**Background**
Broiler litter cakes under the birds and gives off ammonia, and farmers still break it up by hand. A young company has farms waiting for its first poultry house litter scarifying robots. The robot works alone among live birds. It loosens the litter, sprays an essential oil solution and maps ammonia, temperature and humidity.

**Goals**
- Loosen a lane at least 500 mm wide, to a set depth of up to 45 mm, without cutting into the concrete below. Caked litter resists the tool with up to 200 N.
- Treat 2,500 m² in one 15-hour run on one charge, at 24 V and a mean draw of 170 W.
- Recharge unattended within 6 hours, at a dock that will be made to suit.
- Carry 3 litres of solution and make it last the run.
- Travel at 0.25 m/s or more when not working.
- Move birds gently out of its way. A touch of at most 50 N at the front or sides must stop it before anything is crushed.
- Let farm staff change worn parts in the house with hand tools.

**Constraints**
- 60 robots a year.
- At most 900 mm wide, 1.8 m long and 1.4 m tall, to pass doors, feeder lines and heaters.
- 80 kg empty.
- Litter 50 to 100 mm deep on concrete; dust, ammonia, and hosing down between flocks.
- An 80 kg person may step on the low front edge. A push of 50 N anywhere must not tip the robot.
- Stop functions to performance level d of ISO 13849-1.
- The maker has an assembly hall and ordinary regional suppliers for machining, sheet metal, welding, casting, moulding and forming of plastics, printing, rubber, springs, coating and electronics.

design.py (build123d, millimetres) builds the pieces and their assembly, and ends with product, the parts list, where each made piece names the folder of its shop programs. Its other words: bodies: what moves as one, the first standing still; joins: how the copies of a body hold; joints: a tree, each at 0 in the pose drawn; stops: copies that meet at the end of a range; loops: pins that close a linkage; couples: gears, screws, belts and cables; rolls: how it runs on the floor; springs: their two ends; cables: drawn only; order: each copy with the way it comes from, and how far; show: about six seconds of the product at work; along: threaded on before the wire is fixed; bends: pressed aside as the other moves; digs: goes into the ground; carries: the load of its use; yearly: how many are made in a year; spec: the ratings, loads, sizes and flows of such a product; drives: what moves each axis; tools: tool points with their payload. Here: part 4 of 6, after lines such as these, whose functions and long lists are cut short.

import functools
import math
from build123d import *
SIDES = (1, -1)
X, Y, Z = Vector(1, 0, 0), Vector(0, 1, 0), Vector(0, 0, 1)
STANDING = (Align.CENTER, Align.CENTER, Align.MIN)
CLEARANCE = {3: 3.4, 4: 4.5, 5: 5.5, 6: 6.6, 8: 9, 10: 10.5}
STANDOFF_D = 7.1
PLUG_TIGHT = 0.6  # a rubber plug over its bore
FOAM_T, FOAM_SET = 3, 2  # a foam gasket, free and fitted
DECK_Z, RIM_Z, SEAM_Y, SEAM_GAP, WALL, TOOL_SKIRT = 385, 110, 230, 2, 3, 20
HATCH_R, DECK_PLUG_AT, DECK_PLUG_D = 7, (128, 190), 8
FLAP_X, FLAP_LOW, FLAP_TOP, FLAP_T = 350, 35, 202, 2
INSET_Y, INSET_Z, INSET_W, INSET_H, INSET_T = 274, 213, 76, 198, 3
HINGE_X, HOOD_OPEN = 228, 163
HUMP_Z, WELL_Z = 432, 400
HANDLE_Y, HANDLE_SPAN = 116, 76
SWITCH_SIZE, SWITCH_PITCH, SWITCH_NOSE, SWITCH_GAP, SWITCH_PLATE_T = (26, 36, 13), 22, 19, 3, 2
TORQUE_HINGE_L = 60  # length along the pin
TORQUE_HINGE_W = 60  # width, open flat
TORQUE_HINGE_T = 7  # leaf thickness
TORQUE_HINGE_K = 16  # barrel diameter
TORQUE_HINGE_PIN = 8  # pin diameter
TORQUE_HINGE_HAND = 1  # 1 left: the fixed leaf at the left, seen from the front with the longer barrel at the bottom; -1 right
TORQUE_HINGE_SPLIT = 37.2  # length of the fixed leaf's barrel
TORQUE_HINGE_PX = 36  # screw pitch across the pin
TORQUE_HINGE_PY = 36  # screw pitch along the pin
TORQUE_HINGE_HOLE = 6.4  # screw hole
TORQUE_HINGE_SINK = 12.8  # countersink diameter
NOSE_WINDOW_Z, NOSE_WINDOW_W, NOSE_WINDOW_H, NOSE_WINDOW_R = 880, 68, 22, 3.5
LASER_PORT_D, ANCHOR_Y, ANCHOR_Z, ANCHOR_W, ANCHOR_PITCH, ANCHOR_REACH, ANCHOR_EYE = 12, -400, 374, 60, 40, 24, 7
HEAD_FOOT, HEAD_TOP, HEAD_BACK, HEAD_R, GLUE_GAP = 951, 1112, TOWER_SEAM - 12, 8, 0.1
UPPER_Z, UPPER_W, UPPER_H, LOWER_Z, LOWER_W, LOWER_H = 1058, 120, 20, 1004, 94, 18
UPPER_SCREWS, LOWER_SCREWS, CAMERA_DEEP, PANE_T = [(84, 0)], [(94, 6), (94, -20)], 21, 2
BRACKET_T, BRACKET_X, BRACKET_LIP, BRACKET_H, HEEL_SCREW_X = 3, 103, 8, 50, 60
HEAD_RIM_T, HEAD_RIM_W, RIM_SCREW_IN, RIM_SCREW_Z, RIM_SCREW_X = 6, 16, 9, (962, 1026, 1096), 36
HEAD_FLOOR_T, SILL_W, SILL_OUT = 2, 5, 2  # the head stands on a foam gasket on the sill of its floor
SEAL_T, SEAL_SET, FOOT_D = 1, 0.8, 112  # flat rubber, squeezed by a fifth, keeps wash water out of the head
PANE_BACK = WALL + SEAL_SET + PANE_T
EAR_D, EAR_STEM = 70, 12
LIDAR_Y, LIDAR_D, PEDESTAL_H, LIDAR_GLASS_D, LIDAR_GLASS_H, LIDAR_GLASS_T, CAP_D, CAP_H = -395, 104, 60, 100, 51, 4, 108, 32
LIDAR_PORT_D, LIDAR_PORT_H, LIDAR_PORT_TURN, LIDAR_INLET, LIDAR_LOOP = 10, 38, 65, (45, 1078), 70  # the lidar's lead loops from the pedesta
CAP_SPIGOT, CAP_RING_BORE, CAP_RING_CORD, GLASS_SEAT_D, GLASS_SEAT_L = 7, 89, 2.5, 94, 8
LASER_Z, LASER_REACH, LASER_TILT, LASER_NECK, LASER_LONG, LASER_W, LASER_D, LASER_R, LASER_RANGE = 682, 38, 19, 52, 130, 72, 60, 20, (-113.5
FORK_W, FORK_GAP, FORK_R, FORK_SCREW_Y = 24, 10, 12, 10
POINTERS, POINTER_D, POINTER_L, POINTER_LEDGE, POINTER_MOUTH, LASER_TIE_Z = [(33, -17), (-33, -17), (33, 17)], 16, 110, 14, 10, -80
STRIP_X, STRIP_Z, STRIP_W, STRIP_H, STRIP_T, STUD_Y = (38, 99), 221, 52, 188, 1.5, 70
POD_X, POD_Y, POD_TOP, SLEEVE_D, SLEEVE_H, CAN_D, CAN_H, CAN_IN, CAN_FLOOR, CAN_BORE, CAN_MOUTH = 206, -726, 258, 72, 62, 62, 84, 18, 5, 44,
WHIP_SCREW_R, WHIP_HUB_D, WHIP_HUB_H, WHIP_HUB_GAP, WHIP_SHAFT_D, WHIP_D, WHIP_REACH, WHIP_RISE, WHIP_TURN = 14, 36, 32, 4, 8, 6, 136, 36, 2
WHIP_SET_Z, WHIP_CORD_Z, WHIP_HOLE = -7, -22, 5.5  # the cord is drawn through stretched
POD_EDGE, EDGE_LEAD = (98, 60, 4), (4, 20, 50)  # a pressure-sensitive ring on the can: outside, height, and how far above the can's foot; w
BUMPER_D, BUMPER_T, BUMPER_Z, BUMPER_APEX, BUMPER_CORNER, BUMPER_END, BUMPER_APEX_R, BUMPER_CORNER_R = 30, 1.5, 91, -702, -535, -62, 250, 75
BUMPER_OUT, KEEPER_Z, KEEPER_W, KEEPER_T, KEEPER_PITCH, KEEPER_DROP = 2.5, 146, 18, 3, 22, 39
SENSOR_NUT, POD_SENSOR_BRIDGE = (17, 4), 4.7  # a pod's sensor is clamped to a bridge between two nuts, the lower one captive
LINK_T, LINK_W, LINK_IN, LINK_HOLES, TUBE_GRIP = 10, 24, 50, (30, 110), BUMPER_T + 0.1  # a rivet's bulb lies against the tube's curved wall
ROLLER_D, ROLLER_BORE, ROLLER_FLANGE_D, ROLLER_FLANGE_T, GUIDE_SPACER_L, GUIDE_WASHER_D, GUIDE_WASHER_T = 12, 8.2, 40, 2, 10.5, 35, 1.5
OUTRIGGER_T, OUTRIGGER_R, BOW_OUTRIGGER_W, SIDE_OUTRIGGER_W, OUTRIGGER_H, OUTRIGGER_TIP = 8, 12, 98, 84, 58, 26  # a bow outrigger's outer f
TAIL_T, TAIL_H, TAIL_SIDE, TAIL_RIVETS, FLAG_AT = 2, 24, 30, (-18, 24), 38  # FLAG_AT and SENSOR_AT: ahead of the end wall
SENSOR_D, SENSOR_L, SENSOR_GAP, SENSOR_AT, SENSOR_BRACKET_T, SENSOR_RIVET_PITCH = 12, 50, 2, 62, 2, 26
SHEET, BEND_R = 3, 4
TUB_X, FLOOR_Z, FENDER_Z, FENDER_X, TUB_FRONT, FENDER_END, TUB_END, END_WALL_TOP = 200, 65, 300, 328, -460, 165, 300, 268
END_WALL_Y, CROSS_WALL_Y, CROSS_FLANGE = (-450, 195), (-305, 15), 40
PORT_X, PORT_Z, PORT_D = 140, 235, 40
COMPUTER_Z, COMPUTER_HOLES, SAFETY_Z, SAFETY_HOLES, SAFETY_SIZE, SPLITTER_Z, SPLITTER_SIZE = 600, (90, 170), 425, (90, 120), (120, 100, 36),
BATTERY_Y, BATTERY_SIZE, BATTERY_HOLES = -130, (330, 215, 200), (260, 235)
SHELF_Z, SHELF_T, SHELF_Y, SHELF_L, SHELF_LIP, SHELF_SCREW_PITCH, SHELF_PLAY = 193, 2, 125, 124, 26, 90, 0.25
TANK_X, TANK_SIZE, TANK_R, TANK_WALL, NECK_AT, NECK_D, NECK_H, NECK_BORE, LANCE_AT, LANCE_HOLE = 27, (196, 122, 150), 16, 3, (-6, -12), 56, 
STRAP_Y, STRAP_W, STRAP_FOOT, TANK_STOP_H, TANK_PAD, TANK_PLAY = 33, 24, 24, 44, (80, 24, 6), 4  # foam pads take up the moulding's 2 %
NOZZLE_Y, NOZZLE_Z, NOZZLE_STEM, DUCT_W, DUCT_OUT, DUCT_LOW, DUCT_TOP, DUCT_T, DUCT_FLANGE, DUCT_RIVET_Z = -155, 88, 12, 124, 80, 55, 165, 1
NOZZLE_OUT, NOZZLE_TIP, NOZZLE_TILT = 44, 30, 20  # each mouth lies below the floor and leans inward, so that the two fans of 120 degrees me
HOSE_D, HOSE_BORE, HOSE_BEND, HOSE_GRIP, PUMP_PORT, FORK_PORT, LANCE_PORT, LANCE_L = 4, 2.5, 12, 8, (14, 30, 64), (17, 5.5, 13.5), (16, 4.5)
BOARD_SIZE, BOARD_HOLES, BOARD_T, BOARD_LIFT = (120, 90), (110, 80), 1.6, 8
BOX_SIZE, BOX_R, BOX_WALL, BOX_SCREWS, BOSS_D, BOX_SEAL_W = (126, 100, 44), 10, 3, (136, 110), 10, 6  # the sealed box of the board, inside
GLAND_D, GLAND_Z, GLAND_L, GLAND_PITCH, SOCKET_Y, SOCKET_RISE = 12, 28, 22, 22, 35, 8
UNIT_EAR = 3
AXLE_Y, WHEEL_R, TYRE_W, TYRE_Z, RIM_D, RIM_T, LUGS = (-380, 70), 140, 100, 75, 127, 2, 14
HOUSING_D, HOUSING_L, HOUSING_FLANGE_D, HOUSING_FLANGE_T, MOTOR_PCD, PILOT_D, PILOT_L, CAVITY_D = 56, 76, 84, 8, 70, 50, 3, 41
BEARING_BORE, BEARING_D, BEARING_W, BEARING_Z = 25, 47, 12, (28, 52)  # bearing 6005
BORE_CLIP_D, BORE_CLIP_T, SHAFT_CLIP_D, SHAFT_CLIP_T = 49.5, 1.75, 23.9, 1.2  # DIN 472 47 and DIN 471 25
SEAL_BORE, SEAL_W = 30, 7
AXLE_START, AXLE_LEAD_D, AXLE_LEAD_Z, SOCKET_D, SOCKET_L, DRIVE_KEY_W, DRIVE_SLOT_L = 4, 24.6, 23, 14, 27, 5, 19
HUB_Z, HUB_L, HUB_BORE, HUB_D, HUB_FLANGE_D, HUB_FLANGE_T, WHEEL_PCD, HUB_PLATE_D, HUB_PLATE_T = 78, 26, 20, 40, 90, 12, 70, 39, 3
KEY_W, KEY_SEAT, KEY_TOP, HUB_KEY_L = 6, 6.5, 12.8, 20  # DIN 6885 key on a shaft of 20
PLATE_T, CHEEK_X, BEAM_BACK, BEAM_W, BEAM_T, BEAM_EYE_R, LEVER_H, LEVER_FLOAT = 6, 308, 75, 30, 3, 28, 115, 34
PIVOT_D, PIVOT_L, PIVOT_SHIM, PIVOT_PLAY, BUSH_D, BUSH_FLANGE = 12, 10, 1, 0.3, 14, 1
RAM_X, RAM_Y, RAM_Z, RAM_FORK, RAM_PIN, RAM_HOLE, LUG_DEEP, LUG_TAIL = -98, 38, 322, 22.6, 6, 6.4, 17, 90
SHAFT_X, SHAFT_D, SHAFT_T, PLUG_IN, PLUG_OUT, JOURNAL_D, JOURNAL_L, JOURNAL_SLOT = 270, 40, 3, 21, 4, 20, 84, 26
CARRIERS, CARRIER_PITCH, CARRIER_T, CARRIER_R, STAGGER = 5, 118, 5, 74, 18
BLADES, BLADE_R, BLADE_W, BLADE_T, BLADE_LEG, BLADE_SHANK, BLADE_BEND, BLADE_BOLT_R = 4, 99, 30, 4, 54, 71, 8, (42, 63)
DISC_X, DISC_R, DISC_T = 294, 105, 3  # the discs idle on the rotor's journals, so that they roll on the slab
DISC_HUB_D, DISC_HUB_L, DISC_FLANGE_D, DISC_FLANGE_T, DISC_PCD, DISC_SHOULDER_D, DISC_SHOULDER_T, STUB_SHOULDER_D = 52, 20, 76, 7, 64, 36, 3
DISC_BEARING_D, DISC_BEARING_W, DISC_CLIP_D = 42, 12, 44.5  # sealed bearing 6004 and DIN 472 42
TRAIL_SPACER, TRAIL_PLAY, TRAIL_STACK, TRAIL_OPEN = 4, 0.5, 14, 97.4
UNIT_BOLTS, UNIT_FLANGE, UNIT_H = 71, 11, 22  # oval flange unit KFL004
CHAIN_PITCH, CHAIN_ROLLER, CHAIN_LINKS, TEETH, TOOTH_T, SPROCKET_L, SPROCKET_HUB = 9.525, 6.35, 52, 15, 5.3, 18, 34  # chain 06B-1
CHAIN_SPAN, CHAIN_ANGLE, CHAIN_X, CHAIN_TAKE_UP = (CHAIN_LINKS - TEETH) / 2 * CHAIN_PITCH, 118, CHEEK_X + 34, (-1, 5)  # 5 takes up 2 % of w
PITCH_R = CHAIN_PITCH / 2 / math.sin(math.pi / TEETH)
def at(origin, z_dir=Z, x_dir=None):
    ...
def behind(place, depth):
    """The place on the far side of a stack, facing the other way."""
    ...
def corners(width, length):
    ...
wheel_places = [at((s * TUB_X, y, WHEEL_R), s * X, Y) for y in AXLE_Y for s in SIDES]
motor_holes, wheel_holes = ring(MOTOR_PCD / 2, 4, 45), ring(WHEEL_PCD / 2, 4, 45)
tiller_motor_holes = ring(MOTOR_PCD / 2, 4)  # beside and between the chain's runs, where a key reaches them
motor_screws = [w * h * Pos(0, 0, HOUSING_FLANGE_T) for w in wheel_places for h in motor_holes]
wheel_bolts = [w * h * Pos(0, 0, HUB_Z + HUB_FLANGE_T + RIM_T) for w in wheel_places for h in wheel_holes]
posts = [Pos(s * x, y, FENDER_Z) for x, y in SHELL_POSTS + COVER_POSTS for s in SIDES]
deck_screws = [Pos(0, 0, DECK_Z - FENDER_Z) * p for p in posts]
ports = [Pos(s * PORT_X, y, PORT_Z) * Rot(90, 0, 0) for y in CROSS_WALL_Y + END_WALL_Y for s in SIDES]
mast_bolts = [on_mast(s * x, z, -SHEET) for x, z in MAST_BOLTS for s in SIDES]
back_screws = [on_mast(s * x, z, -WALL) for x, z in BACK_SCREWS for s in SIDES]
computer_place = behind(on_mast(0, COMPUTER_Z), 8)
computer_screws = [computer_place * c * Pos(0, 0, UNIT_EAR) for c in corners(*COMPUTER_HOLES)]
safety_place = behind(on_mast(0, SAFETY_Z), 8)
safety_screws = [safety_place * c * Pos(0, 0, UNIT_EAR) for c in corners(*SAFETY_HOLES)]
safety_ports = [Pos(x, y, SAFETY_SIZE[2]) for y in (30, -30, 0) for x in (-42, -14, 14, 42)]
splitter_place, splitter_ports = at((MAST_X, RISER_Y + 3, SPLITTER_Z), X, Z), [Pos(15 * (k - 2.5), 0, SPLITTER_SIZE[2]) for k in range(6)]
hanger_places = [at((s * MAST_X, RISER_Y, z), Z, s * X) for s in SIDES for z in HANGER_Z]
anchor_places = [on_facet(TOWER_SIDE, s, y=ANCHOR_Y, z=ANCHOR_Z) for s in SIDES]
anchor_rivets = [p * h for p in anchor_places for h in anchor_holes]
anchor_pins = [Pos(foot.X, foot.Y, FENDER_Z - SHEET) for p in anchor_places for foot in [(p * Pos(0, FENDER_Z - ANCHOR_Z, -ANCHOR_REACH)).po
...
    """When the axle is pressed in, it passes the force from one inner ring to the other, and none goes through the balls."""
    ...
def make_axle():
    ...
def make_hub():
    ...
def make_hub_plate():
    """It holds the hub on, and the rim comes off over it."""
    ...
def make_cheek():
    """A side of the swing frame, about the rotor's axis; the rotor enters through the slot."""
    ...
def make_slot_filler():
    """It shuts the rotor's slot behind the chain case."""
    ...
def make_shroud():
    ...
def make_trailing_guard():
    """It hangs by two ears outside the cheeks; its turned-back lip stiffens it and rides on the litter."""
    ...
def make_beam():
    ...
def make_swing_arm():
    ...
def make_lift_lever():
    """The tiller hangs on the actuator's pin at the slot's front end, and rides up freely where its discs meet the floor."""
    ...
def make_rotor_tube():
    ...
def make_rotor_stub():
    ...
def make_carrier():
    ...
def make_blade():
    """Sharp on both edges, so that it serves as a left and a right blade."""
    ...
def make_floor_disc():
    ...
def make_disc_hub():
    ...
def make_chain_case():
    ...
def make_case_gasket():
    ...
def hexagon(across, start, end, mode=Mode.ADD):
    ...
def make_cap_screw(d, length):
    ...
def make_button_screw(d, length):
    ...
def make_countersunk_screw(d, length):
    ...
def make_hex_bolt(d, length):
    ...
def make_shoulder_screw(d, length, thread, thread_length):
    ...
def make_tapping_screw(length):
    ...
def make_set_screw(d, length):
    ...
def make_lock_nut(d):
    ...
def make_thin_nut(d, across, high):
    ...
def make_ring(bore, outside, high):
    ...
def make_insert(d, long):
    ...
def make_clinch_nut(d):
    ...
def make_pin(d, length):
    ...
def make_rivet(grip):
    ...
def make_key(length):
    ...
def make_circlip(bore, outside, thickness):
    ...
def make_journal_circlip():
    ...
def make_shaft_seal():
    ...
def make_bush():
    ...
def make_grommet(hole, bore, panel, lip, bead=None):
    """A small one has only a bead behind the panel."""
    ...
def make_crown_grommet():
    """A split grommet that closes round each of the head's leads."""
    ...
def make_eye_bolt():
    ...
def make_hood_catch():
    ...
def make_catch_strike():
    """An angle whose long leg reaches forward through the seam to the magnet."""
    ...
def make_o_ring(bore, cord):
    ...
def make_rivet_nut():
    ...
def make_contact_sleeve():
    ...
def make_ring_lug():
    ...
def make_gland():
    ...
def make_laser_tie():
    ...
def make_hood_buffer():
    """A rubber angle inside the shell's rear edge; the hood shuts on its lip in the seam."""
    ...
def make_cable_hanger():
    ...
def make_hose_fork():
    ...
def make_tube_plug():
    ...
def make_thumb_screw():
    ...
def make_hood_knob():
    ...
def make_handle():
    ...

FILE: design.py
def torque_hinge_helper(side, low, high):
    """A leaf whose barrel reaches from low to high along the pin."""
    inner = TORQUE_HINGE_K / 2 + 0.3
    with BuildPart() as leaf:
        with Locations((side * (TORQUE_HINGE_W / 2 + inner) / 2, 0, TORQUE_HINGE_T / 2)):
            Box(TORQUE_HINGE_W / 2 - inner, TORQUE_HINGE_L, TORQUE_HINGE_T)
        fillet(leaf.edges().filter_by(Axis.Z).sort_by(lambda e: side * e.center().X)[-2:], 3)
        chamfer(leaf.faces().sort_by(Axis.Z)[-1].edges().sort_by(lambda e: side * e.center().X)[1:], 0.6)
        with Locations((side * (inner + 0.1) / 2, (low + high) / 2, TORQUE_HINGE_T / 2)):
            Box(inner + 0.1, high - low, TORQUE_HINGE_T)
        with Locations(Location((0, (low + high) / 2, TORQUE_HINGE_K / 2), (90, 0, 0))):
            Cylinder(TORQUE_HINGE_K / 2, high - low)
            Cylinder(TORQUE_HINGE_PIN / 2 + 0.02, high - low, mode=Mode.SUBTRACT)
        with Locations((side * TORQUE_HINGE_PX / 2, -TORQUE_HINGE_PY / 2, TORQUE_HINGE_T), (side * TORQUE_HINGE_PX / 2, TORQUE_HINGE_PY / 2, TORQUE_HINGE_T)):
            CounterSinkHole(TORQUE_HINGE_HOLE / 2, TORQUE_HINGE_SINK / 2, counter_sink_angle=90)
    return leaf.part


def make_torque_hinge_fixed_leaf():
    return torque_hinge_helper(-TORQUE_HINGE_HAND, -TORQUE_HINGE_L / 2, TORQUE_HINGE_SPLIT - TORQUE_HINGE_L / 2)


def make_torque_hinge_moving_leaf():
    return torque_hinge_helper(TORQUE_HINGE_HAND, TORQUE_HINGE_SPLIT - TORQUE_HINGE_L / 2 + 0.2, TORQUE_HINGE_L / 2)


def make_torque_hinge_pin():
    with BuildPart() as pin:
        with Locations(Location((0, 0, TORQUE_HINGE_K / 2), (90, 0, 0))):
            Cylinder(TORQUE_HINGE_PIN / 2, TORQUE_HINGE_L - 1)  # held in the fixed leaf; the moving one rubs on it
    return pin.part


# ---- Bought units

def make_tyre():
    half = TYRE_W / 2
    with BuildPart() as tyre:
        with BuildSketch(Plane.XZ) as section:
            Polygon((RIM_D / 2, -38), (RIM_D / 2 + 10, -38), (92, -half), (WHEEL_R - 9, 4 - half), (WHEEL_R - 9, half - 4), (92, half), (RIM_D / 2 + 10, 38), (RIM_D / 2, 38), align=None)
            fillet(section.vertices().group_by(Axis.X)[-1], 18)
        revolve(axis=Axis.Z)
        with BuildPart(mode=Mode.PRIVATE) as lug:
            revolve(turned((220, 3), (2 * WHEEL_R, 3), (2 * WHEEL_R, half - 16), (2 * WHEEL_R - 22, half - 1), (220, half - 1)), Axis.Z, revolution_arc=180 / LUGS)
        with Locations(*(Rot(0, 0, 180 / LUGS * (k + 0.25)) * Rot(180 * (k % 2), 0, 0) * Rot(0, 0, -90 / LUGS) for k in range(2 * LUGS))):
            add(lug.part)
    return tyre.part


def make_rim():
    web = HUB_Z + HUB_FLANGE_T - TYRE_Z
    with BuildPart() as rim:
        revolve(turned((HUB_D + 0.3, web), (RIM_D - 22, web), (RIM_D - 3, web - 9), (RIM_D - 3, -39.5), (RIM_D + 18, -39.5), (RIM_D + 18, -38), (RIM_D, -38), (RIM_D, 38), (RIM_D + 18, 38),
                       (RIM_D + 18, 39.5), (RIM_D - 3, 39.5), (RIM_D - 3, web - 9 + RIM_T), (RIM_D - 22, web + RIM_T), (HUB_D + 0.3, web + RIM_T)), Axis.Z)
        drill([h * Pos(0, 0, web) for h in wheel_holes], CLEARANCE[8], 4)
    return rim.part


def make_reducer(size, d, length, holes, screw, pilot, shaft):
    """A planetary reducer behind its mounting flange, with tapped holes on the motors' pitch circle."""
    with BuildPart() as reducer:
        with BuildSketch():
            RectangleRounded(size, size, 5) if size < MOTOR_PCD else Circle(size / 2)
        extrude(amount=-14)
        rod(d, -length, -14)
        rod(PILOT_D - 0.04, 0, pilot)
        rod(shaft + 0.1, -20, pilot, Mode.SUBTRACT)
        drill(holes, screw, 12)
    return reducer.part


def make_keyed_shaft(d, end, key_w, key_start, key_end):
    with BuildPart() as shaft:
        rod(d, -20, end)
        chamfer(shaft.edges().sort_by(Axis.Z)[-1], 0.8)
        with BuildSketch(Plane.YZ):
            with Locations((0, (key_start + key_end) / 2)):
                SlotOverall(key_end - key_start, key_w, rotation=90)
        extrude(amount=d / 2 + 0.4 * key_w)
    return shaft.part


def make_motor(d, length, plug=True):
    """A round can that ends at z = 0, with a socket for its lead."""
    with BuildPart() as motor:
        rod(d, -length, 0)
        chamfer(motor.edges().filter_by(GeomType.CIRCLE), 1.5)
        if plug:
            with Locations(at((0, 0, -length / 2), X)):
                rod(16, 0, d / 2 + 8)
    return motor.part


def make_whip_motor():
    with BuildPart() as motor:
        rod(36, 0, 90)
        rod(22, -2, 0)
        rod(WHIP_SHAFT_D + 0.1, -2, 12, Mode.SUBTRACT)
        drill(whip_motor_holes, 3, 8)
    return motor.part


def make_whip_shaft():
    with BuildPart() as shaft:
        rod(WHIP_SHAFT_D - 0.02, -22, 12)
        with Locations((0, WHIP_SHAFT_D / 2, -16)):
            Box(WHIP_SHAFT_D, 2, 14, mode=Mode.SUBTRACT)  # flat
    return shaft.part


def make_ram_case():
    with BuildPart() as case:
        with BuildSketch(Plane.XY.offset(14)):
            with Locations((-19, 0)):
                SlotCenterToCenter(38, 44)
        extrude(amount=30)
        with Locations((-38, 0, 0)):
            rod(34, 44, 102)  # motor
        rod(33, 44, 188)
        rod(36, 174, 188)  # wiper
        Box(20, 20, 14, align=STANDING)
        Cylinder(10, 20, rotation=(90, 0, 0))
        drill([at((0, 0, 0), Y)], RAM_HOLE, 12)
        rod(20.3, 42, 188, Mode.SUBTRACT)
    return case.part


def make_ram_rod():
    with BuildPart() as ram:
        rod(20, -160, 10)
        chamfer(ram.edges().sort_by(Axis.Z)[-1], 2)
        drill([at((0, 0, 0), Y)], RAM_HOLE, 12)
    return ram.part


def make_flange_unit():
    with BuildPart() as unit:
        with Locations(Location(), Rot(0, 0, 180)):
            add(extrude(link_outline(UNIT_BOLTS / 2, 27.5, 9.5), amount=UNIT_FLANGE, mode=Mode.PRIVATE))
        rod(50, 0, 15)
        rod(28.1, 0, 15, Mode.SUBTRACT)
        drill([Pos(s * UNIT_BOLTS / 2, 0, 0) for s in SIDES], 10, UNIT_FLANGE + 1)
    return unit.part


def make_flange_insert():
    with BuildPart() as insert:
        add(make_ring(JOURNAL_D, 28, UNIT_H))
        drill([at((14, 0, UNIT_H - 3.5), X)], 5, 6)
    return insert.part

def make_sprocket():
    with BuildPart() as sprocket:
        rod(2 * PITCH_R + 3.9, -TOOTH_T / 2, TOOTH_T / 2)
        rod(SPROCKET_HUB, 0, SPROCKET_L - TOOTH_T / 2)
        with BuildSketch():
            with PolarLocations(PITCH_R, TEETH):
                Circle(CHAIN_ROLLER / 2 + 0.1)
                Polygon((-1.2, -2.9), (4, -5.4), (4, 5.4), (-1.2, 2.9), align=None)
        extrude(amount=TOOTH_T / 2, both=True, mode=Mode.SUBTRACT)
        rod(JOURNAL_D, -TOOTH_T, SPROCKET_L, Mode.SUBTRACT)
        with Locations((KEY_TOP / 2, 0, 0)):
            Box(KEY_TOP, KEY_W, 2 * SPROCKET_L, mode=Mode.SUBTRACT)
        drill([at((-SPROCKET_HUB / 2, 0, SPROCKET_L / 2), X)], 5, 9)
    return sprocket.part


def make_chain():
    run, pins = CHAIN_SPAN / CHAIN_PITCH, []
    for k in range(CHAIN_LINKS):
        back, step = divmod(k, CHAIN_LINKS / 2)
        pin = Vector(step * CHAIN_PITCH - CHAIN_SPAN / 2, PITCH_R) if step < run else Vector(CHAIN_SPAN / 2, 0) + Vector(0, PITCH_R).rotate(Axis.Z, (run - step) * 360 / TEETH)
        pins.append(Vector(CHAIN_SPAN / 2, 0) + pin * (-1 if back else 1))
    with BuildPart() as chain:
        with BuildSketch(Plane.XY.offset(2.9), Plane.XY.offset(-5.4)):
            with Locations((CHAIN_SPAN / 2, 0)):
                SlotCenterToCenter(CHAIN_SPAN, 2 * PITCH_R + 8.2)
                SlotCenterToCenter(CHAIN_SPAN, 2 * PITCH_R - 8.2, mode=Mode.SUBTRACT)
        extrude(amount=2.5)
        with Locations(*pins):
            Cylinder(CHAIN_ROLLER / 2, 12)
    return chain.part


def make_battery():
    length, width, high = BATTERY_SIZE
    with BuildPart() as battery:
        Box(length, width, high, align=STANDING)
        fillet(battery.edges().filter_by(Axis.Z), 10)
        Box(BATTERY_HOLES[0] + 30, BATTERY_HOLES[1] + 16, UNIT_EAR, align=STANDING)
        drill(corners(*BATTERY_HOLES), CLEARANCE[6], UNIT_EAR + 1)
        with Locations(*((s * 60, width / 2 - 10, 0) for s in SIDES)):
            rod(18, high, high + 10)
    return battery.part


def make_boxed_unit(length, width, high, span, studs=0, fins=0, knob=False):
    """A driver, contactor, fuse holder or isolator on its screw tabs."""
    with BuildPart() as unit:
        Box(length, width, high, align=STANDING)
        fillet(unit.edges().filter_by(Axis.Z), 4)
        extrude(ears(span, min(width, 30)), amount=UNIT_EAR)
        if fins:
            with Locations((0, 0, high)):
                with GridLocations(0, width / (fins + 1), 1, fins):
                    Box(length, 3, 10, mode=Mode.SUBTRACT)
        if studs:
            with GridLocations(length / 2, 0, studs, 1):
                rod(8, high, high + 8)
        if knob:
            with Locations((0, 0, high)):
                Box(length - 10, 12, 20, align=STANDING)
    return unit.part


def make_computer():
    with BuildPart() as computer:
        Box(120, COMPUTER_HOLES[1] - 20, 38, align=STANDING)
        Box(COMPUTER_HOLES[0] + 16, COMPUTER_HOLES[1] + 14, UNIT_EAR, align=STANDING)
        with Locations((0, 0, 38)):
            with GridLocations(10, 0, 11, 1):
                Box(5, COMPUTER_HOLES[1], 14, mode=Mode.SUBTRACT)
        drill(corners(*COMPUTER_HOLES), CLEARANCE[4], UNIT_EAR + 1)
    return computer.part


def make_safety_controller():
    with BuildPart() as controller:
        Box(*SAFETY_SIZE, align=STANDING)
        fillet(controller.edges().filter_by(Axis.Z), 6)
        Box(SAFETY_HOLES[0] + 16, SAFETY_HOLES[1] + 14, UNIT_EAR, align=STANDING)
        with Locations(*safety_ports):
            rod(12, 0, 10)  # M12 sockets
        drill(corners(*SAFETY_HOLES), CLEARANCE[4], UNIT_EAR + 1)
    return controller.part


def make_splitter():
    with BuildPart() as splitter:
        add(make_boxed_unit(*SPLITTER_SIZE, SPLITTER_SPAN))
        with Locations(*splitter_ports):
            rod(8, 0, 6)  # M8 sockets
    return splitter.part


def make_pump():
    with BuildPart() as pump:
        extrude(ears(PUMP_SPAN, 40), amount=UNIT_EAR)
        with Locations((0, 30, 0)):
            Box(50, 40, 54, align=STANDING)
        with Locations(at((0, 0, 24), Y)):
            rod(44, -55, 10)
        across, along, top = PUMP_PORT
        with Locations((-across, along, top), (across, along, top)):
            rod(10, -10, 0)  # push-in ports
            rod(HOSE_D, -10, 0, Mode.SUBTRACT)
    return pump.part


def make_filler_cap():
    """A rubber plug that is peeled out by the ring on its rim."""
    with BuildPart() as cap:
        with BuildSketch():
            add(link_outline(48, NECK_D / 2, 18), rotation=180)
            with Locations((-48, 0)):
                Circle(12, mode=Mode.SUBTRACT)
        extrude(amount=4)
        revolve(turned((NECK_BORE + PLUG_TIGHT, 0), (NECK_BORE + PLUG_TIGHT, -8), (NECK_BORE - 2, -12), (NECK_BORE - 6, -12), (NECK_BORE - 6, 0)), Axis.Z)
        drill([Location()], 1.5, 5)  # vent
    return cap.part


def make_suction_lance():
    reach, high = LANCE_PORT
    with BuildPart() as lance:
        revolve(turned((0, 9), (2 * reach, 9), (2 * reach, 0), (LANCE_HOLE + PLUG_TIGHT, 0), (LANCE_HOLE + PLUG_TIGHT, -8), (LANCE_HOLE - 2, -12), (8, -12), (8, 28 - LANCE_L), (16, 26 - LANCE_L),
                       (16, -LANCE_L), (0, -LANCE_L)), Axis.Z)
        rod(HOSE_D, -LANCE_L, high + 2.5, Mode.SUBTRACT)
        with Locations(at((0, 0, high), X)):
            rod(HOSE_BORE, 0, reach, Mode.SUBTRACT)
            rod(HOSE_D, reach - HOSE_GRIP, reach, Mode.SUBTRACT)
    return lance.part


def make_hose(way):
    """A hose along the corners of its way, with round bends."""
    way = [Vector(point) for point in way]
    with BuildPart() as hose:
        with BuildLine() as path:
            here = way[0]
            for last, corner, following in zip(way, way[1:], way[2:]):
                before, after = (corner - last).normalized(), (following - corner).normalized()
                reach = HOSE_BEND * math.tan(math.radians(before.get_angle(after) / 2))
                Line(here, corner - before * reach)
                here = corner + after * reach
                TangentArc(corner - before * reach, here, tangent=before)
            Line(here, way[-1])
        with BuildSketch(Plane(way[0], z_dir=way[1] - way[0])):
            Circle(HOSE_D / 2)
            Circle(HOSE_BORE / 2, mode=Mode.SUBTRACT)
        sweep(path=path.wire())
    return hose.part


def make_nozzle():
    with BuildPart() as nozzle:
        rod(NOZZLE_STEM, -14, 0)
        hexagon(17, 0, 8)
        rod(12, 8, NOZZLE_OUT + 8)
        with Locations(nozzle_tip):
            rod(11, 0, NOZZLE_TIP)
            rod(3, 0, NOZZLE_TIP, Mode.SUBTRACT)
        rod(4, -14, NOZZLE_OUT + 2, Mode.SUBTRACT)
    return nozzle.part


def make_block(length, width, high):
    with BuildPart() as block:
        Box(length, width, high, align=STANDING)
        fillet(block.edges().filter_by(Axis.Z), min(3, width / 2 - 0.1))
    return block.part


def make_coded_block():
    """A guard's switch, or its magnet, in the place that it has on its plate."""
    with BuildPart() as block:
        with Locations((SWITCH_REACH + SWITCH_NOSE - SWITCH_SIZE[0] / 2, 0, SWITCH_PLATE_T)):
            add(make_block(*SWITCH_SIZE))
        drill(switch_holes, CLEARANCE[4], 2 * SWITCH_SIZE[2])
    return block.part


def make_panel_unit(*head, stem=22, length=34):
    """A lamp, button or antenna on a threaded stem, from the (diameter, z) points of its head."""
    with BuildPart() as unit:
        revolve(turned((0, -length), (stem, -length), (stem, 0), *head), Axis.Z)
        fillet(unit.edges().filter_by(GeomType.CIRCLE).sort_by(Axis.Z)[-1], 2)
    return unit.part


def make_lidar():
    with BuildPart() as lidar:
        revolve(turned((0, 0), (78, 0), (78, 10), (74, 11), (74, 12), (80, 12), (80, 31), (76, 33), (0, 33)), Axis.Z)
        drill(lidar_holes, 3, 7)
    return lidar.part


def placed(places, piece):
    return [place * piece for place in places]


def up(places, *heights):
    return [place * Pos(0, 0, z) for place in places for z in heights]


def backs(places, depth):
    return [behind(place, depth) for place in places]


hub_keys, hub_places = up(wheel_places, HUB_Z + HUB_L / 2), up(wheel_places, HUB_Z)
hub_screws, bearing_places = up(wheel_places, HUB_Z + HUB_L + HUB_PLATE_T), up(wheel_places, *BEARING_Z)
drive_places = up(wheel_places, -SHEET)
wheel_motor_places = [p * Pos(0, 0, -68) * Rot(0, 0, turn) for p, turn in zip(drive_places, (90, -90, 130, -130))]
fork_sides = [RAM_X + s * (RAM_FORK + PLATE_T) / 2 for s in SIDES]
ARM_OUT = PIVOT_SHIM + PIVOT_PLAY + BUSH_FLANGE
bush_places, pivot_screws = up(pivot_places, ARM_OUT), up(pivot_places, PIVOT_SHIM + PIVOT_L)
guide_screws = up(guide_places, GUIDE_SPACER_L + GUIDE_WASHER_T)
keeper_seats = [p * Pos(0, 0, -WALL - SWITCH_PLATE_T * (p is keeper_places[-1])) for p in keeper_places]
keeper_nuts = backs(keeper_screws[:-2], WALL + KEEPER_T) + backs(keeper_screws[-2:], WALL + SWITCH_PLATE_T + KEEPER_T)
cap_place = lidar_place * Pos(0, 0, PEDESTAL_H + LIDAR_GLASS_H)
RAM_STACK = RAM_FORK + 2 * PLATE_T + 0.4
blade_places = [b * Pos(BLADE_R, 0, 0) * Rot(0, -90, 0) for b in blade_seats]
insert_places = [u * rotor_key_turn * Rot(0, 0, 180) for u in unit_places]
rotor_set_screws = [p * at((14, 0, UNIT_H - 3.5), X) for p in insert_places]
sprocket_screws = [p * at((-JOURNAL_D / 2 - 6, 0, SPROCKET_L / 2), -X) for p in sprocket_places]
whip_set_screws = [p * at((0, WHIP_SHAFT_D / 2 - 1 + 12, WHIP_SET_Z), Y) for p in whip_places]
laser_body = laser_place * Pos(0, 0, -LASER_NECK)
pointer_places = [laser_body * Pos(x, y, POINTER_LEDGE - LASER_LONG) for x, y in POINTERS]
crown_screws, crown_nuts = up(crown_holes, HEAD_FLOOR_T + BRACKET_T), backs(crown_holes, WALL + SHEET)
heel_nuts, lip_nuts = backs(heel_screws, WALL + BRACKET_T), backs(lip_screws, PANE_BACK + BRACKET_T)
camera_places = backs([upper_place, lower_place], PANE_BACK)
pod_stops, disc_bearing_places = [p * pod_stop_hole for p in slide_places], up(disc_hub_places, DISC_SHOULDER_T)
button_places = [lamp_place, stop_place]
mast_standoffs = up(computer_screws + safety_screws, -UNIT_EAR - 8)

if __name__ == "__main__":
    rivet = functools.cache(make_rivet)
    assembly = Compound(children=[
        Location() * make_tub(),  # Tub-1
        *placed([Pos(0, y, 0) for y in END_WALL_Y], make_end_wall()),  # End wall
        *placed([Pos(0, y, 0) for y in CROSS_WALL_Y], make_cross_wall()),  # Cross wall
        *placed([at((x, RAM_Y, RAM_Z), X, Y) for x in fork_sides], make_ram_lug()),  # Ram lug
        *placed(bow_outriggers, make_bow_outrigger()),  # Bow outrigger
        *placed(side_outriggers, make_side_outrigger()),  # Side outrigger
        rib_place * make_floor_rib(),  # Floor rib-1
        *placed(ports, make_grommet(PORT_D, PORT_D - 8, SHEET, 3)),  # Grommet
        *placed(backs(battery_screws, UNIT_EAR + SHEET), make_clinch_nut(6)),  # Floor nut
        *placed(backs(deck_plate_screws, 2 * SHEET), make_clinch_nut(5)),  # Mudguard nut
        *placed(anchor_pins, make_pin(5, 12)),  # Anchor pin
        *placed(posts[:2] + posts[4:], make_post()),  # Post
        *placed(posts[2:4], make_hinge_post()),  # Hinge post
        *placed(backs(posts, SHEET), make_cap_screw(6, 14)),  # Post screw
        *placed(eye_places, make_eye_bolt()),  # Eye bolt
        *placed(backs(eye_places, SHEET), make_lock_nut(8)),  # Eye nut
        rescue_place * make_boxed_unit(70, 46, 40, FUSE_SPAN, knob=True),  # Brake release-1
        *placed(rescue_screws, make_cap_screw(4, 10)),  # Release screw
        *placed(backs(rescue_screws, UNIT_EAR + SHEET), make_clinch_nut(4)),  # Release nut

        *placed(drive_places, make_reducer(62, 60, 68, motor_holes, 5, SHEET + PILOT_L - 0.5, SOCKET_D)),  # Wheel reducer
        *placed(wheel_motor_places, make_motor(57, 66)),  # Wheel motor
        *placed(up(drive_places, -134), make_motor(60, 30, plug=False)),  # Wheel brake
        *placed(up(drive_places, -164), make_motor(42, 14, plug=False)),  # Wheel encoder
        *placed(drive_places, make_keyed_shaft(SOCKET_D - 0.03, SHEET + AXLE_START + SOCKET_L - 3, DRIVE_KEY_W, SHEET + AXLE_START + 2, SHEET + AXLE_START + DRIVE_SLOT_L - 1)),  # Wheel drive shaft
        *placed(wheel_places, make_axle_housing()),  # Axle housing
        *placed(motor_screws, make_cap_screw(5, 20)),  # Housing screw
        *placed(bearing_places, make_ring(32, BEARING_D, BEARING_W)),  # Bearing outer ring
        *placed(bearing_places, make_ring(BEARING_BORE, 32, BEARING_W)),  # Bearing inner ring
        *placed(up(wheel_places, BEARING_Z[0] + BEARING_W), make_bearing_spacer()),  # Bearing spacer
        *placed(up(wheel_places, BEARING_Z[0] + BEARING_W), make_inner_spacer()),  # Inner spacer
        *placed(up(wheel_places, BORE_CLIP_Z), make_circlip(41.5, BORE_CLIP_D, BORE_CLIP_T)),  # Bore circlip
        *placed(up(wheel_places, SHAFT_CLIP_Z + 0.1), make_circlip(SHAFT_CLIP_D, 30, SHAFT_CLIP_T)),  # Shaft circlip
        *placed(up(wheel_places, HOUSING_L - SEAL_W), make_shaft_seal()),  # Shaft seal
        *placed(wheel_places, make_axle()),  # Axle
        *placed(hub_keys, make_key(HUB_KEY_L)),  # Hub key
        *placed(hub_places, make_hub()),  # Hub
        *placed(up(hub_places, HUB_L), make_hub_plate()),  # Hub plate
        *placed(hub_screws, make_cap_screw(8, 16)),  # Hub screw
        *placed(up(wheel_places, TYRE_Z), make_rim()),  # Rim
        *placed(up(wheel_places, TYRE_Z), make_tyre()),  # Tyre
        *placed(wheel_bolts, make_hex_bolt(8, 16)),  # Wheel bolt

        *placed(up([rotor_place], CHEEK_X, -CHEEK_X - PLATE_T), make_cheek()),  # Cheek
        rotor_place * make_shroud(),  # Shroud-1
        rotor_place * make_trailing_guard(),  # Trailing guard-1
        *placed(trail_pins, make_shoulder_screw(RAM_PIN, TRAIL_STACK, 5, 9.5)),  # Trail pin
        *placed(up(trail_pins, PLATE_T - TRAIL_STACK), make_ring(RAM_HOLE, 14, TRAIL_SPACER)),  # Trail spacer
        *placed(backs(trail_pins, TRAIL_STACK), make_lock_nut(5)),  # Trail pin nut
        beam_place * make_beam(),  # Beam-1
        *placed([beam_place * Pos(0, 0, s * (TUB_X + ARM_OUT + PLATE_T / 2)) * Rot(0, 0, 180) for s in SIDES], make_swing_arm()),  # Swing arm
        *placed([beam_place * Pos(0, 0, x) * Rot(0, 0, 90) for x in fork_sides], make_lift_lever()),  # Lift lever
        *placed(bush_places, make_bush()),  # Pivot bush
        *placed(pivot_places, make_ring(10, 16, PIVOT_SHIM)),  # Pivot shim
        *placed(pivot_screws, make_shoulder_screw(PIVOT_D, PIVOT_L, 10, 16)),  # Pivot screw
        *placed(backs(pivot_places, SHEET), make_lock_nut(10)),  # Pivot nut
        ram_place * make_ram_case(),  # Lift actuator-1
        ram_place * Pos(0, 0, (ram_eye - ram_foot).length) * make_ram_rod(),  # Lift actuator rod-1
        *placed(ram_pins, make_shoulder_screw(RAM_PIN, RAM_STACK, 5, 9.5)),  # Ram pin
        *placed(backs(ram_pins, RAM_STACK), make_lock_nut(5)),  # Ram pin nut
        rotor_place * make_rotor_tube(),  # Rotor tube-1
        *placed(stub_places, make_rotor_stub()),  # Rotor stub
        *placed(carrier_places, make_carrier()),  # Carrier
        *placed(up(rotor_ends, DISC_X), make_floor_disc()),  # Floor disc
        *placed(disc_hub_places, make_disc_hub()),  # Disc hub
        *placed(disc_screws, make_button_screw(5, 10)),  # Disc screw
        *placed(disc_bearing_places, make_ring(26, DISC_BEARING_D, DISC_BEARING_W)),  # Disc bearing outer ring
        *placed(disc_bearing_places, make_ring(JOURNAL_D, 26, DISC_BEARING_W)),  # Disc bearing inner ring
        *placed(up(disc_hub_places, DISC_CLIP_Z), make_circlip(36.5, DISC_CLIP_D, BORE_CLIP_T)),  # Disc circlip
        *placed(up(disc_hub_places, DISC_CLIP_Z), make_journal_circlip()),  # Journal circlip
        *placed(blade_places, make_blade()),  # Blade
        *placed(blade_bolts, make_hex_bolt(6, 20)),  # Blade bolt
        *placed(backs(blade_bolts, BLADE_T + CARRIER_T), make_lock_nut(6)),  # Blade nut
        *placed(unit_places, make_flange_unit()),  # Flange bearing
        *placed(insert_places, make_flange_insert()),  # Flange bearing insert
        *placed(rotor_set_screws, make_set_screw(5, 4)),  # Insert set screw
        *placed(unit_bolts, make_hex_bolt(8, 30)),  # Bearing bolt
        *placed(backs(unit_bolts, PLATE_T + UNIT_FLANGE), make_lock_nut(8)),  # Bearing nut
        tiller_motor_place * make_reducer(90, 80, 85, tiller_motor_holes, 6, 3, JOURNAL_D),  # Tiller reducer-1
        tiller_motor_place * Pos(0, 0, -85) * make_motor(80, 100),  # Tiller motor-1
        tiller_motor_place * motor_key_turn * make_keyed_shaft(JOURNAL_D - 0.02, 40, KEY_W, 16, 38),  # Tiller drive shaft-1
        *placed(tiller_motor_screws, make_cap_screw(6, 16)),  # Tiller motor screw
        stub_places[0] * Pos(0, 0, ROTOR_KEY_Z) * make_key(ROTOR_KEY_L),  # Rotor key-1
        *placed(sprocket_places, make_sprocket()),  # Sprocket
        *placed(sprocket_screws, make_set_screw(5, 6)),  # Sprocket set screw
        on_chain_line(0, 0, CHAIN_X) * make_chain(),  # Chain-1
        on_chain_line(0, 0, CHEEK_X) * make_slot_filler(),  # Slot filler-1
        on_chain_line(0, 0, CHEEK_X + PLATE_T) * make_case_gasket(),  # Case gasket-1
        case_place * make_chain_case(),  # Chain case-1
        *placed(case_screws, make_cap_screw(4, 10)),  # Case screw

        battery_place * make_battery(),  # Battery-1
        *placed(battery_screws, make_cap_screw(6, 12)),  # Battery screw
        deck_plate_place * make_deck_plate(),  # Deck plate-1
        *placed(deck_plate_screws, make_button_screw(5, 10)),  # Deck plate screw
        *placed(backs(unit_screws, UNIT_EAR + SHEET), make_clinch_nut(4)),  # Unit nut
        *placed(unit_screws, make_cap_screw(4, 10)),  # Unit screw
        *placed(driver_places[::2], make_boxed_unit(110, 62, 32, DRIVER_SPAN, fins=7)),  # Wheel driver
        driver_places[1] * make_boxed_unit(110, 62, 32, DRIVER_SPAN, fins=5),  # Tiller driver-1
        contactor_place * make_boxed_unit(50, 46, 52, CONTACTOR_SPAN, studs=2),  # Contactor-1
        fuse_place * make_boxed_unit(70, 26, 22, FUSE_SPAN, studs=2),  # Main fuse-1
        isolator_place * make_boxed_unit(56, 56, 42, ISOLATOR_SPAN, knob=True),  # Isolator-1
        branch_place * make_boxed_unit(70, 26, 30, FUSE_SPAN),  # Branch fuse box-1
        box_place * make_board_box(),  # Board box-1
        *placed(up(board_screws, -BOARD_T), make_insert(3, 4)),  # Board insert
        *placed(up(lid_screws, -SHEET), make_insert(4, 6)),  # Lid insert
        *placed(gland_places, make_gland()),  # Gland
        *placed(backs(gland_places, BOX_WALL), make_thin_nut(GLAND_D, 17, 5)),  # Gland nut
        board_place * make_board(),  # Control board-1
        *placed(board_screws, make_cap_screw(3, 6)),  # Board screw
        box_place * Pos(0, 0, BOX_SIZE[2]) * make_box_gasket(),  # Box gasket-1
        lid_place * make_board_lid(),  # Board lid-1
        *placed(lid_screws, make_button_screw(4, 10)),  # Lid screw
        charge_place * make_boxed_unit(70, 50, 24, FUSE_SPAN, studs=2),  # Charge guard-1
        *placed(charge_screws, make_cap_screw(4, 10)),  # Charge screw
        *placed(backs(charge_screws, UNIT_EAR + SHEET), make_clinch_nut(4)),  # Charge nut

        shelf_place * make_shelf(),  # Shelf-1
        *placed(shelf_screws, make_button_screw(5, 10)),  # Shelf screw
        *placed(backs(shelf_screws, SHEET + SHELF_PLAY + SHELF_T), make_clinch_nut(5)),  # Shelf nut
        tank_place * make_tank(),  # Tank-1
        filler_place * make_filler_cap(),  # Filler cap-1
        lance_place * make_suction_lance(),  # Suction lance-1
        *placed(tank_pads, make_block(*TANK_PAD)),  # Tank pad
        tank_place * Pos(0, STRAP_Y, 0) * make_tank_strap(),  # Tank strap-1
        *placed(strap_screws, make_cap_screw(5, 8)),  # Strap screw
        *placed(backs(strap_screws, 2 * SHELF_T), make_clinch_nut(5)),  # Strap nut
        pump_place * Rot(0, 0, 180) * make_pump(),  # Dosing pump-1
        *placed(pump_screws, make_cap_screw(4, 10)),  # Pump screw
        *placed(backs(pump_screws, UNIT_EAR + SHELF_T), make_clinch_nut(4)),  # Pump nut
        Pos(pump_outlet) * make_hose_fork(),  # Hose fork-1
        Location() * make_hose(suction_way),  # Suction hose-1
        Location() * make_hose(nozzle_ways[0]),  # Left nozzle hose-1
        Location() * make_hose(nozzle_ways[1]),  # Right nozzle hose-1
        *placed(nozzle_places, make_nozzle()),  # Nozzle
        *placed(backs(nozzle_places, SHEET), make_thin_nut(NOZZLE_STEM, 18, 6)),  # Nozzle nut

        *placed(nozzle_places, make_mist_duct()),  # Mist duct
        *placed(duct_rivets, rivet(SHEET + DUCT_T)),  # Duct rivet

        Location() * make_front_shell(),  # Front shell-1
        *placed(deck_screws, make_thumb_screw()),  # Deck screw
        deck_plug * make_grommet(DECK_PLUG_D, 0, WALL, 1.5, 0.5),  # Deck plug-1
        Location() * make_contact_guard(),  # Contact guard-1
        *placed([p * Pos(0, 0, -STRIP_T / 2) * Rot(0, 180 * (p.position.X < 0), 0) for p in strip_places], make_contact_strip()),  # Contact strip
        *placed(backs(studs, 0), make_pin(5, 16)),  # Contact stud
        *placed(backs(studs, STRIP_T + WALL), make_contact_sleeve()),  # Contact sleeve
        *placed(lug_places, make_ring_lug()),  # Charge lug
        *placed(stud_nuts, make_lock_nut(5)),  # Stud nut
        *placed(guard_screws, make_button_screw(4, 16)),  # Guard screw
        *placed(guard_nuts, make_lock_nut(4)),  # Guard nut
        Location() * make_left_whip_arm(),  # Left whip arm-1
        Location() * make_right_whip_arm(),  # Right whip arm-1
        Location() * make_left_arm_socket(),  # Left arm socket-1
        Location() * make_right_arm_socket(),  # Right arm socket-1
        *placed(pad_screws, make_button_screw(5, 25)),  # Arm screw
        *placed(pad_nuts, make_lock_nut(5)),  # Arm nut
        *placed(pod_sensor_places, make_pin(SENSOR_D, SENSOR_L)),  # Pod sensor
        *placed([p * h for p in slide_places for h in (behind(pod_sensor_hole, POD_SENSOR_BRIDGE), pod_sensor_hole)], make_thin_nut(SENSOR_D, *SENSOR_NUT)),  # Pod sensor nut
        *placed(pod_stops, make_insert(4, 6)),  # Pod stop insert
        *placed(pod_stops, make_cap_screw(4, 10)),  # Pod stop screw
        *placed(pod_spring_places, make_pod_spring()),  # Pod spring
        *placed(slide_places, make_pod_slide()),  # Pod slide
        *placed(slide_places, make_pod_head()),  # Pod head
        *placed(can_places, make_pod_can()),  # Pod can
        *placed(up(can_places, POD_EDGE[2]), make_ring(CAN_D, *POD_EDGE[:2])),  # Pod edge
        *placed(can_screws, make_tapping_screw(13)),  # Can screw
        *placed(up(can_places, CAN_FLOOR), make_whip_motor()),  # Whip motor
        *placed(up(whip_places, WHIP_HUB_GAP + CAN_FLOOR), make_whip_shaft()),  # Whip motor shaft
        *placed(whip_motor_screws, make_button_screw(3, 10)),  # Whip motor screw
        *placed(whip_places, make_whip_hub()),  # Whip hub
        *placed(whip_set_screws, make_set_screw(4, 12)),  # Whip set screw
        *placed(up(whip_places, WHIP_CORD_Z), make_whip()),  # Whip
        *placed(keeper_seats, make_keeper()),  # Keeper
        *placed(keeper_screws, make_button_screw(4, 16)),  # Keeper screw
        *placed(keeper_nuts, make_lock_nut(4)),  # Keeper nut
        Location() * make_front_bumper(),  # Front bumper-1
        *placed(rail_places, make_side_rail()),  # Side rail
        *placed(tail_places, make_bumper_tail()),  # Bumper tail
        *placed(tail_rivets, rivet(TAIL_T + TUBE_GRIP)),  # Tail rivet
        *placed(link_places, make_bumper_link()),  # Bumper link
        *placed(link_rivets, rivet(LINK_T + TUBE_GRIP)),  # Link rivet
        *placed(guide_nuts, make_rivet_nut()),  # Guide nut
        *placed(guide_plates, make_guide_plate()),  # Guide plate
        *placed(backs(guide_places[2:], SHEET), make_clinch_nut(5)),  # Guide plate nut
        *placed(guide_rivets, rivet(SHEET + TUBE_GRIP)),  # Guide rivet
        *placed(guide_places, make_guide_roller()),  # Guide roller
        *placed(guide_places, make_ring(5.3, ROLLER_BORE - 0.2, GUIDE_SPACER_L)),  # Guide spacer
        *placed(up(guide_screws, -GUIDE_WASHER_T), make_ring(5.3, GUIDE_WASHER_D, GUIDE_WASHER_T)),  # Guide washer
        *placed(guide_screws, make_button_screw(5, 25)),  # Guide screw
        *placed(plug_places, make_tube_plug()),  # Tube plug
        *placed(tie_places, make_ring(BUMPER_D, BUMPER_D + 2.6, 7)),  # Cable tie
        *placed(bracket_places, make_sensor_bracket()),  # Sensor bracket
        *placed(bracket_rivets, rivet(SENSOR_BRACKET_T + OUTRIGGER_T)),  # Bracket rivet
        *placed(sensor_places, make_pin(SENSOR_D, SENSOR_L)),  # Bumper sensor
        *placed(sensor_nuts, make_thin_nut(SENSOR_D, *SENSOR_NUT)),  # Sensor nut
        *placed(spring_places, make_bumper_spring()),  # Bumper spring
        *placed(switch_plates, make_switch_plate()),  # Switch plate
        *placed(switch_studs, make_pin(4, 25)),  # Switch stud
        *placed(up(switch_studs, SWITCH_PLATE_T + SWITCH_SIZE[2]), make_lock_nut(4)),  # Switch nut
        switch_plates[0] * make_coded_block(),  # Hood switch-1
        *placed(catch_places, make_hood_catch()),  # Hood catch
        *placed(angle_places, make_switch_angle()),  # Switch angle
        *placed(angle_rivets, rivet(SWITCH_PLATE_T + SHEET)),  # Angle rivet
        angle_places[0] * make_coded_block(),  # Cover switch-1
        angle_places[1] * make_coded_block(),  # Cover magnet-1

        Location() * make_hood(),  # Hood-1
        *placed(hinge_places, make_torque_hinge_fixed_leaf()),  # Hinge deck leaf
        *placed(hinge_places, make_torque_hinge_moving_leaf()),  # Hinge hood leaf
        *placed(hinge_places, make_torque_hinge_pin()),  # Hinge pin
        *placed(up(hinge_holes, TORQUE_HINGE_T + 0.32), make_countersunk_screw(6, 20)),  # Hinge screw
        *placed([Pos(0, 0, DECK_Z - WALL - SHEET / 2) * Rot(0, 90 - 90 * s, 0) for s in SIDES], make_deck_hinge_plate()),  # Deck hinge plate
        *placed([Pos(s * HINGE_X, SEAM_Y, DECK_Z - WALL) for s in SIDES], make_hood_hinge_plate()),  # Hood hinge plate
        *placed(backs(hinge_holes, WALL + SHEET), make_clinch_nut(6)),  # Hinge nut
        *placed(buffer_places, make_hood_buffer()),  # Hood buffer
        Location() * make_flap(),  # Flap-1
        *placed(flap_screws, make_button_screw(4, 12)),  # Flap screw
        *placed(backs(flap_screws, FLAP_T + WALL), make_lock_nut(4)),  # Flap nut
        *placed(inset_places, make_flank_inset()),  # Flank inset
        *placed(inset_rivets[:-2], rivet(INSET_T + WALL)),  # Inset rivet
        *placed(inset_rivets[-2:], rivet(INSET_T + WALL + SWITCH_PLATE_T)),  # Magnet rivet
        *placed(knob_places, make_hood_knob()),  # Hood knob
        *placed(backs(knob_places, WALL), make_lock_nut(5)),  # Knob nut
        switch_plates[1] * make_coded_block(),  # Hood magnet-1
        *placed(catch_places, make_catch_strike()),  # Catch strike
        Location() * make_deck_cover(),  # Deck cover-1
        Pos(0, HANDLE_Y, WELL_Z) * make_handle(),  # Cover handle-1
        *placed(handle_screws, make_button_screw(4, 10)),  # Handle screw

        Location() * make_mast(),  # Mast-1
        *placed(mast_bolts, make_hex_bolt(8, 12)),  # Mast bolt
        *placed(backs(mast_bolts, 2 * SHEET), make_clinch_nut(8)),  # Mast nut
        *placed(hanger_places, make_cable_hanger()),  # Cable hanger
        *placed(mast_standoffs, make_ring(4, STANDOFF_D, 8)),  # Mast standoff
        computer_place * make_computer(),  # Computer-1
        safety_place * make_safety_controller(),  # Safety controller-1
        *placed(computer_screws + safety_screws, make_cap_screw(4, 10)),  # Computer screw
        splitter_place * make_splitter(),  # Lights splitter-1
        *placed(splitter_screws, make_cap_screw(4, 10)),  # Splitter screw
        *placed(backs(splitter_screws, UNIT_EAR + SHEET), make_clinch_nut(4)),  # Splitter nut
        Location() * make_tower_front(),  # Tower front-1
        *placed(anchor_places, make_tower_anchor()),  # Tower anchor
        *placed(anchor_rivets, rivet(WALL + SHEET)),  # Anchor rivet
        crown_port * Pos(0, 0, HEAD_FLOOR_T) * make_crown_grommet(),  # Crown grommet-1
        laser_port * make_grommet(LASER_PORT_D, 8, WALL, 2),  # Laser grommet-1
        Location() * make_tower_back(),  # Tower back-1
        *placed(back_screws, make_button_screw(5, 10)),  # Back screw
        *placed(backs(back_screws, WALL + SHEET), make_clinch_nut(5)),  # Back nut
        nose_window_place * Pos(0, 0, -WALL) * make_nose_pane(),  # Nose pane-1
        behind(nose_window_place, WALL) * make_block(NOSE_WINDOW_W + 1, NOSE_WINDOW_H + 12, 12),  # Status light-1
        behind(sniff_place, WALL) * make_block(46, 44, 30),  # Air sensor-1
        fork_place * make_laser_fork(),  # Laser fork-1
        *placed(fork_screws, make_tapping_screw(13)),  # Fork screw
        laser_place * make_laser_link(),  # Laser link-1
        laser_clamp * make_cap_screw(5, 35),  # Laser clamp screw-1
        behind(laser_clamp, FORK_W) * make_lock_nut(5),  # Laser clamp nut-1
        laser_body * make_laser_housing(),  # Laser housing-1
        behind(laser_body, 7) * make_tapping_screw(19),  # Link screw-1
        laser_body * Pos(0, 0, 2 - LASER_LONG) * make_pin(49.8, 100),  # Laser projector-1
        *placed(pointer_places, make_pin(POINTER_D, POINTER_L)),  # Laser pointer
        laser_body * Pos(0, 0, LASER_TIE_Z) * make_laser_tie(),  # Laser tie-1

        Location() * make_head(),  # Head-1
        Location() * make_head_rim(),  # Head rim-1
        *placed(up(rim_screws, -WALL - FOAM_SET), make_insert(4, 6)),  # Rim insert
        Pos(0, HEAD_RIM_T, 0) * make_head_gasket(),  # Head gasket-1
        Pos(0, HEAD_RIM_T + FOAM_SET, 0) * make_head_back(),  # Head back-1
        *placed(rim_screws + heel_screws, make_button_screw(4, 10)),  # Head back screw
        Location() * make_head_floor(),  # Head floor-1
        Pos(0, 0, HEAD_FOOT - FOAM_SET) * make_floor_gasket(),  # Floor gasket-1
        Location() * make_head_bracket(),  # Head bracket-1
        *placed(heel_nuts + lip_nuts, make_clinch_nut(4)),  # Bracket nut
        *placed(crown_nuts, make_clinch_nut(5)),  # Head nut
        *placed(crown_screws, make_cap_screw(5, 16)),  # Head screw
        upper_place * Pos(0, 0, -WALL - SEAL_T) * make_upper_pane_gasket(),  # Upper pane gasket-1
        lower_place * Pos(0, 0, -WALL - SEAL_T) * make_lower_pane_gasket(),  # Lower pane gasket-1
        upper_place * Pos(0, 0, -PANE_BACK) * make_upper_pane(),  # Upper pane-1
        lower_place * Pos(0, 0, -PANE_BACK) * make_lower_pane(),  # Lower pane-1
        lower_place * Pos(0, 0, GLUE_GAP) * make_lower_bezel(),  # Lower bezel-1
        *placed(lidar_ports, make_grommet(LIDAR_PORT_D, 4, WALL, 1.5, 0.5)),  # Lidar grommet
        *placed(pane_screws, make_ring(4, 8, SEAL_T)),  # Sealing washer
        *placed(up(pane_screws, SEAL_SET), make_button_screw(4, 16)),  # Pane screw
        *placed(backs(pane_screws[:-2], PANE_BACK), make_lock_nut(4)),  # Pane nut
        camera_places[0] * make_block(UPPER_W, UPPER_H, CAMERA_DEEP),  # Stereo camera-1
        camera_places[1] * make_block(LOWER_W, LOWER_H, CAMERA_DEEP),  # Depth camera-1
        *placed(up(ear_places, GLUE_GAP), make_panel_unit((EAR_D, 0), (EAR_D, 7), (EAR_D - 14, 12), (EAR_D - 22, 12), (EAR_D - 24, 15), (0, 15), stem=EAR_STEM, length=14)),  # Antenna
        *placed(backs(ear_places, WALL), make_thin_nut(EAR_STEM, 18, 6)),  # Antenna nut
        *placed(button_places, make_ring(22, 29, SEAL_T)),  # Panel seal
        lamp_place * Pos(0, 0, SEAL_SET) * make_panel_unit((29, 0), (29, 9), (25, 9), (25, 26), (0, 26)),  # Run lamp-1
        stop_place * Pos(0, 0, SEAL_SET) * make_panel_unit((32, 0), (32, 4), (20, 6), (20, 12), (32, 13), (32, 24), (0, 24), length=44),  # Emergency stop-1
        stop_place * Pos(0, 0, GLUE_GAP) * make_ring(32.5, 40, 4),  # Stop collar-1
        *placed(backs(button_places, WALL), make_thin_nut(22, 26, 5)),  # Panel nut
        scalp_place * make_pedestal_gasket(),  # Pedestal gasket-1
        lidar_place * make_lidar_pedestal(),  # Lidar pedestal-1
        *placed(pedestal_screws, make_tapping_screw(13)),  # Pedestal screw
        lidar_place * Pos(0, 0, PEDESTAL_H) * make_lidar(),  # Lidar-1
        *placed(lidar_screws, make_cap_screw(3, 10)),  # Lidar screw
        lidar_place * Pos(0, 0, PEDESTAL_H) * make_lidar_window(),  # Lidar window-1
        cap_place * make_lidar_cap(),  # Lidar cap-1
        cap_place * Pos(0, 0, -CAP_SPIGOT / 2) * make_o_ring(CAP_RING_BORE, CAP_RING_CORD),  # Cap O-ring-1
    ])


# ---- The product

def copies(piece, first, last=None):
    """Names of a piece's copies: the first so many, or from first to last."""
    return [f"{piece}-{k}" for k in (range(1, first + 1) if last is None else range(first, last + 1))]


def xyz(vector):
    return [round(c, 5) + 0.0 for c in vector]


def made(name, material, finish, **more):
    return {name: {"folder": name.lower().replace(" ", "_"), "material": material, "finish": finish, **more}}


def bought(name, what, finish=None, grams=None, material=None, **more):
    given = {"finish": finish, "grams": grams, "material": material}
    return {name: {"bought": what, **{key: value for key, value in given.items() if value}, **more}}


def rivets(name, length, finish="aluminium", metal="aluminium"):
    return bought(name, f"sealed blind rivet 4 x {length}, dome, {metal}", finish, None, metal, set=True)


def tapped(places, d, depth, male=False, pitch=None):
    """Threads that run from each place against its z."""
    pitch = pitch or {3: 0.5, 4: 0.7, 5: 0.8, 6: 1, 8: 1.25, 10: 1.5, 12: 1.75}[d]
    return [{"male": male, "d": d, "pitch": pitch, "from": xyz(p.position), "to": xyz((p * Pos(0, 0, -depth)).position)} for p in places]


def put(names, way, travel=60, **more):
    return {"put": [names] if isinstance(names, str) else names, "from": xyz(way), "travel": travel, **more}


def along(names, *moves):
    return {"put": [names] if isinstance(names, str) else names, "path": [xyz(move) for move in moves]}


def out_of(place):
    return place.z_axis.direction
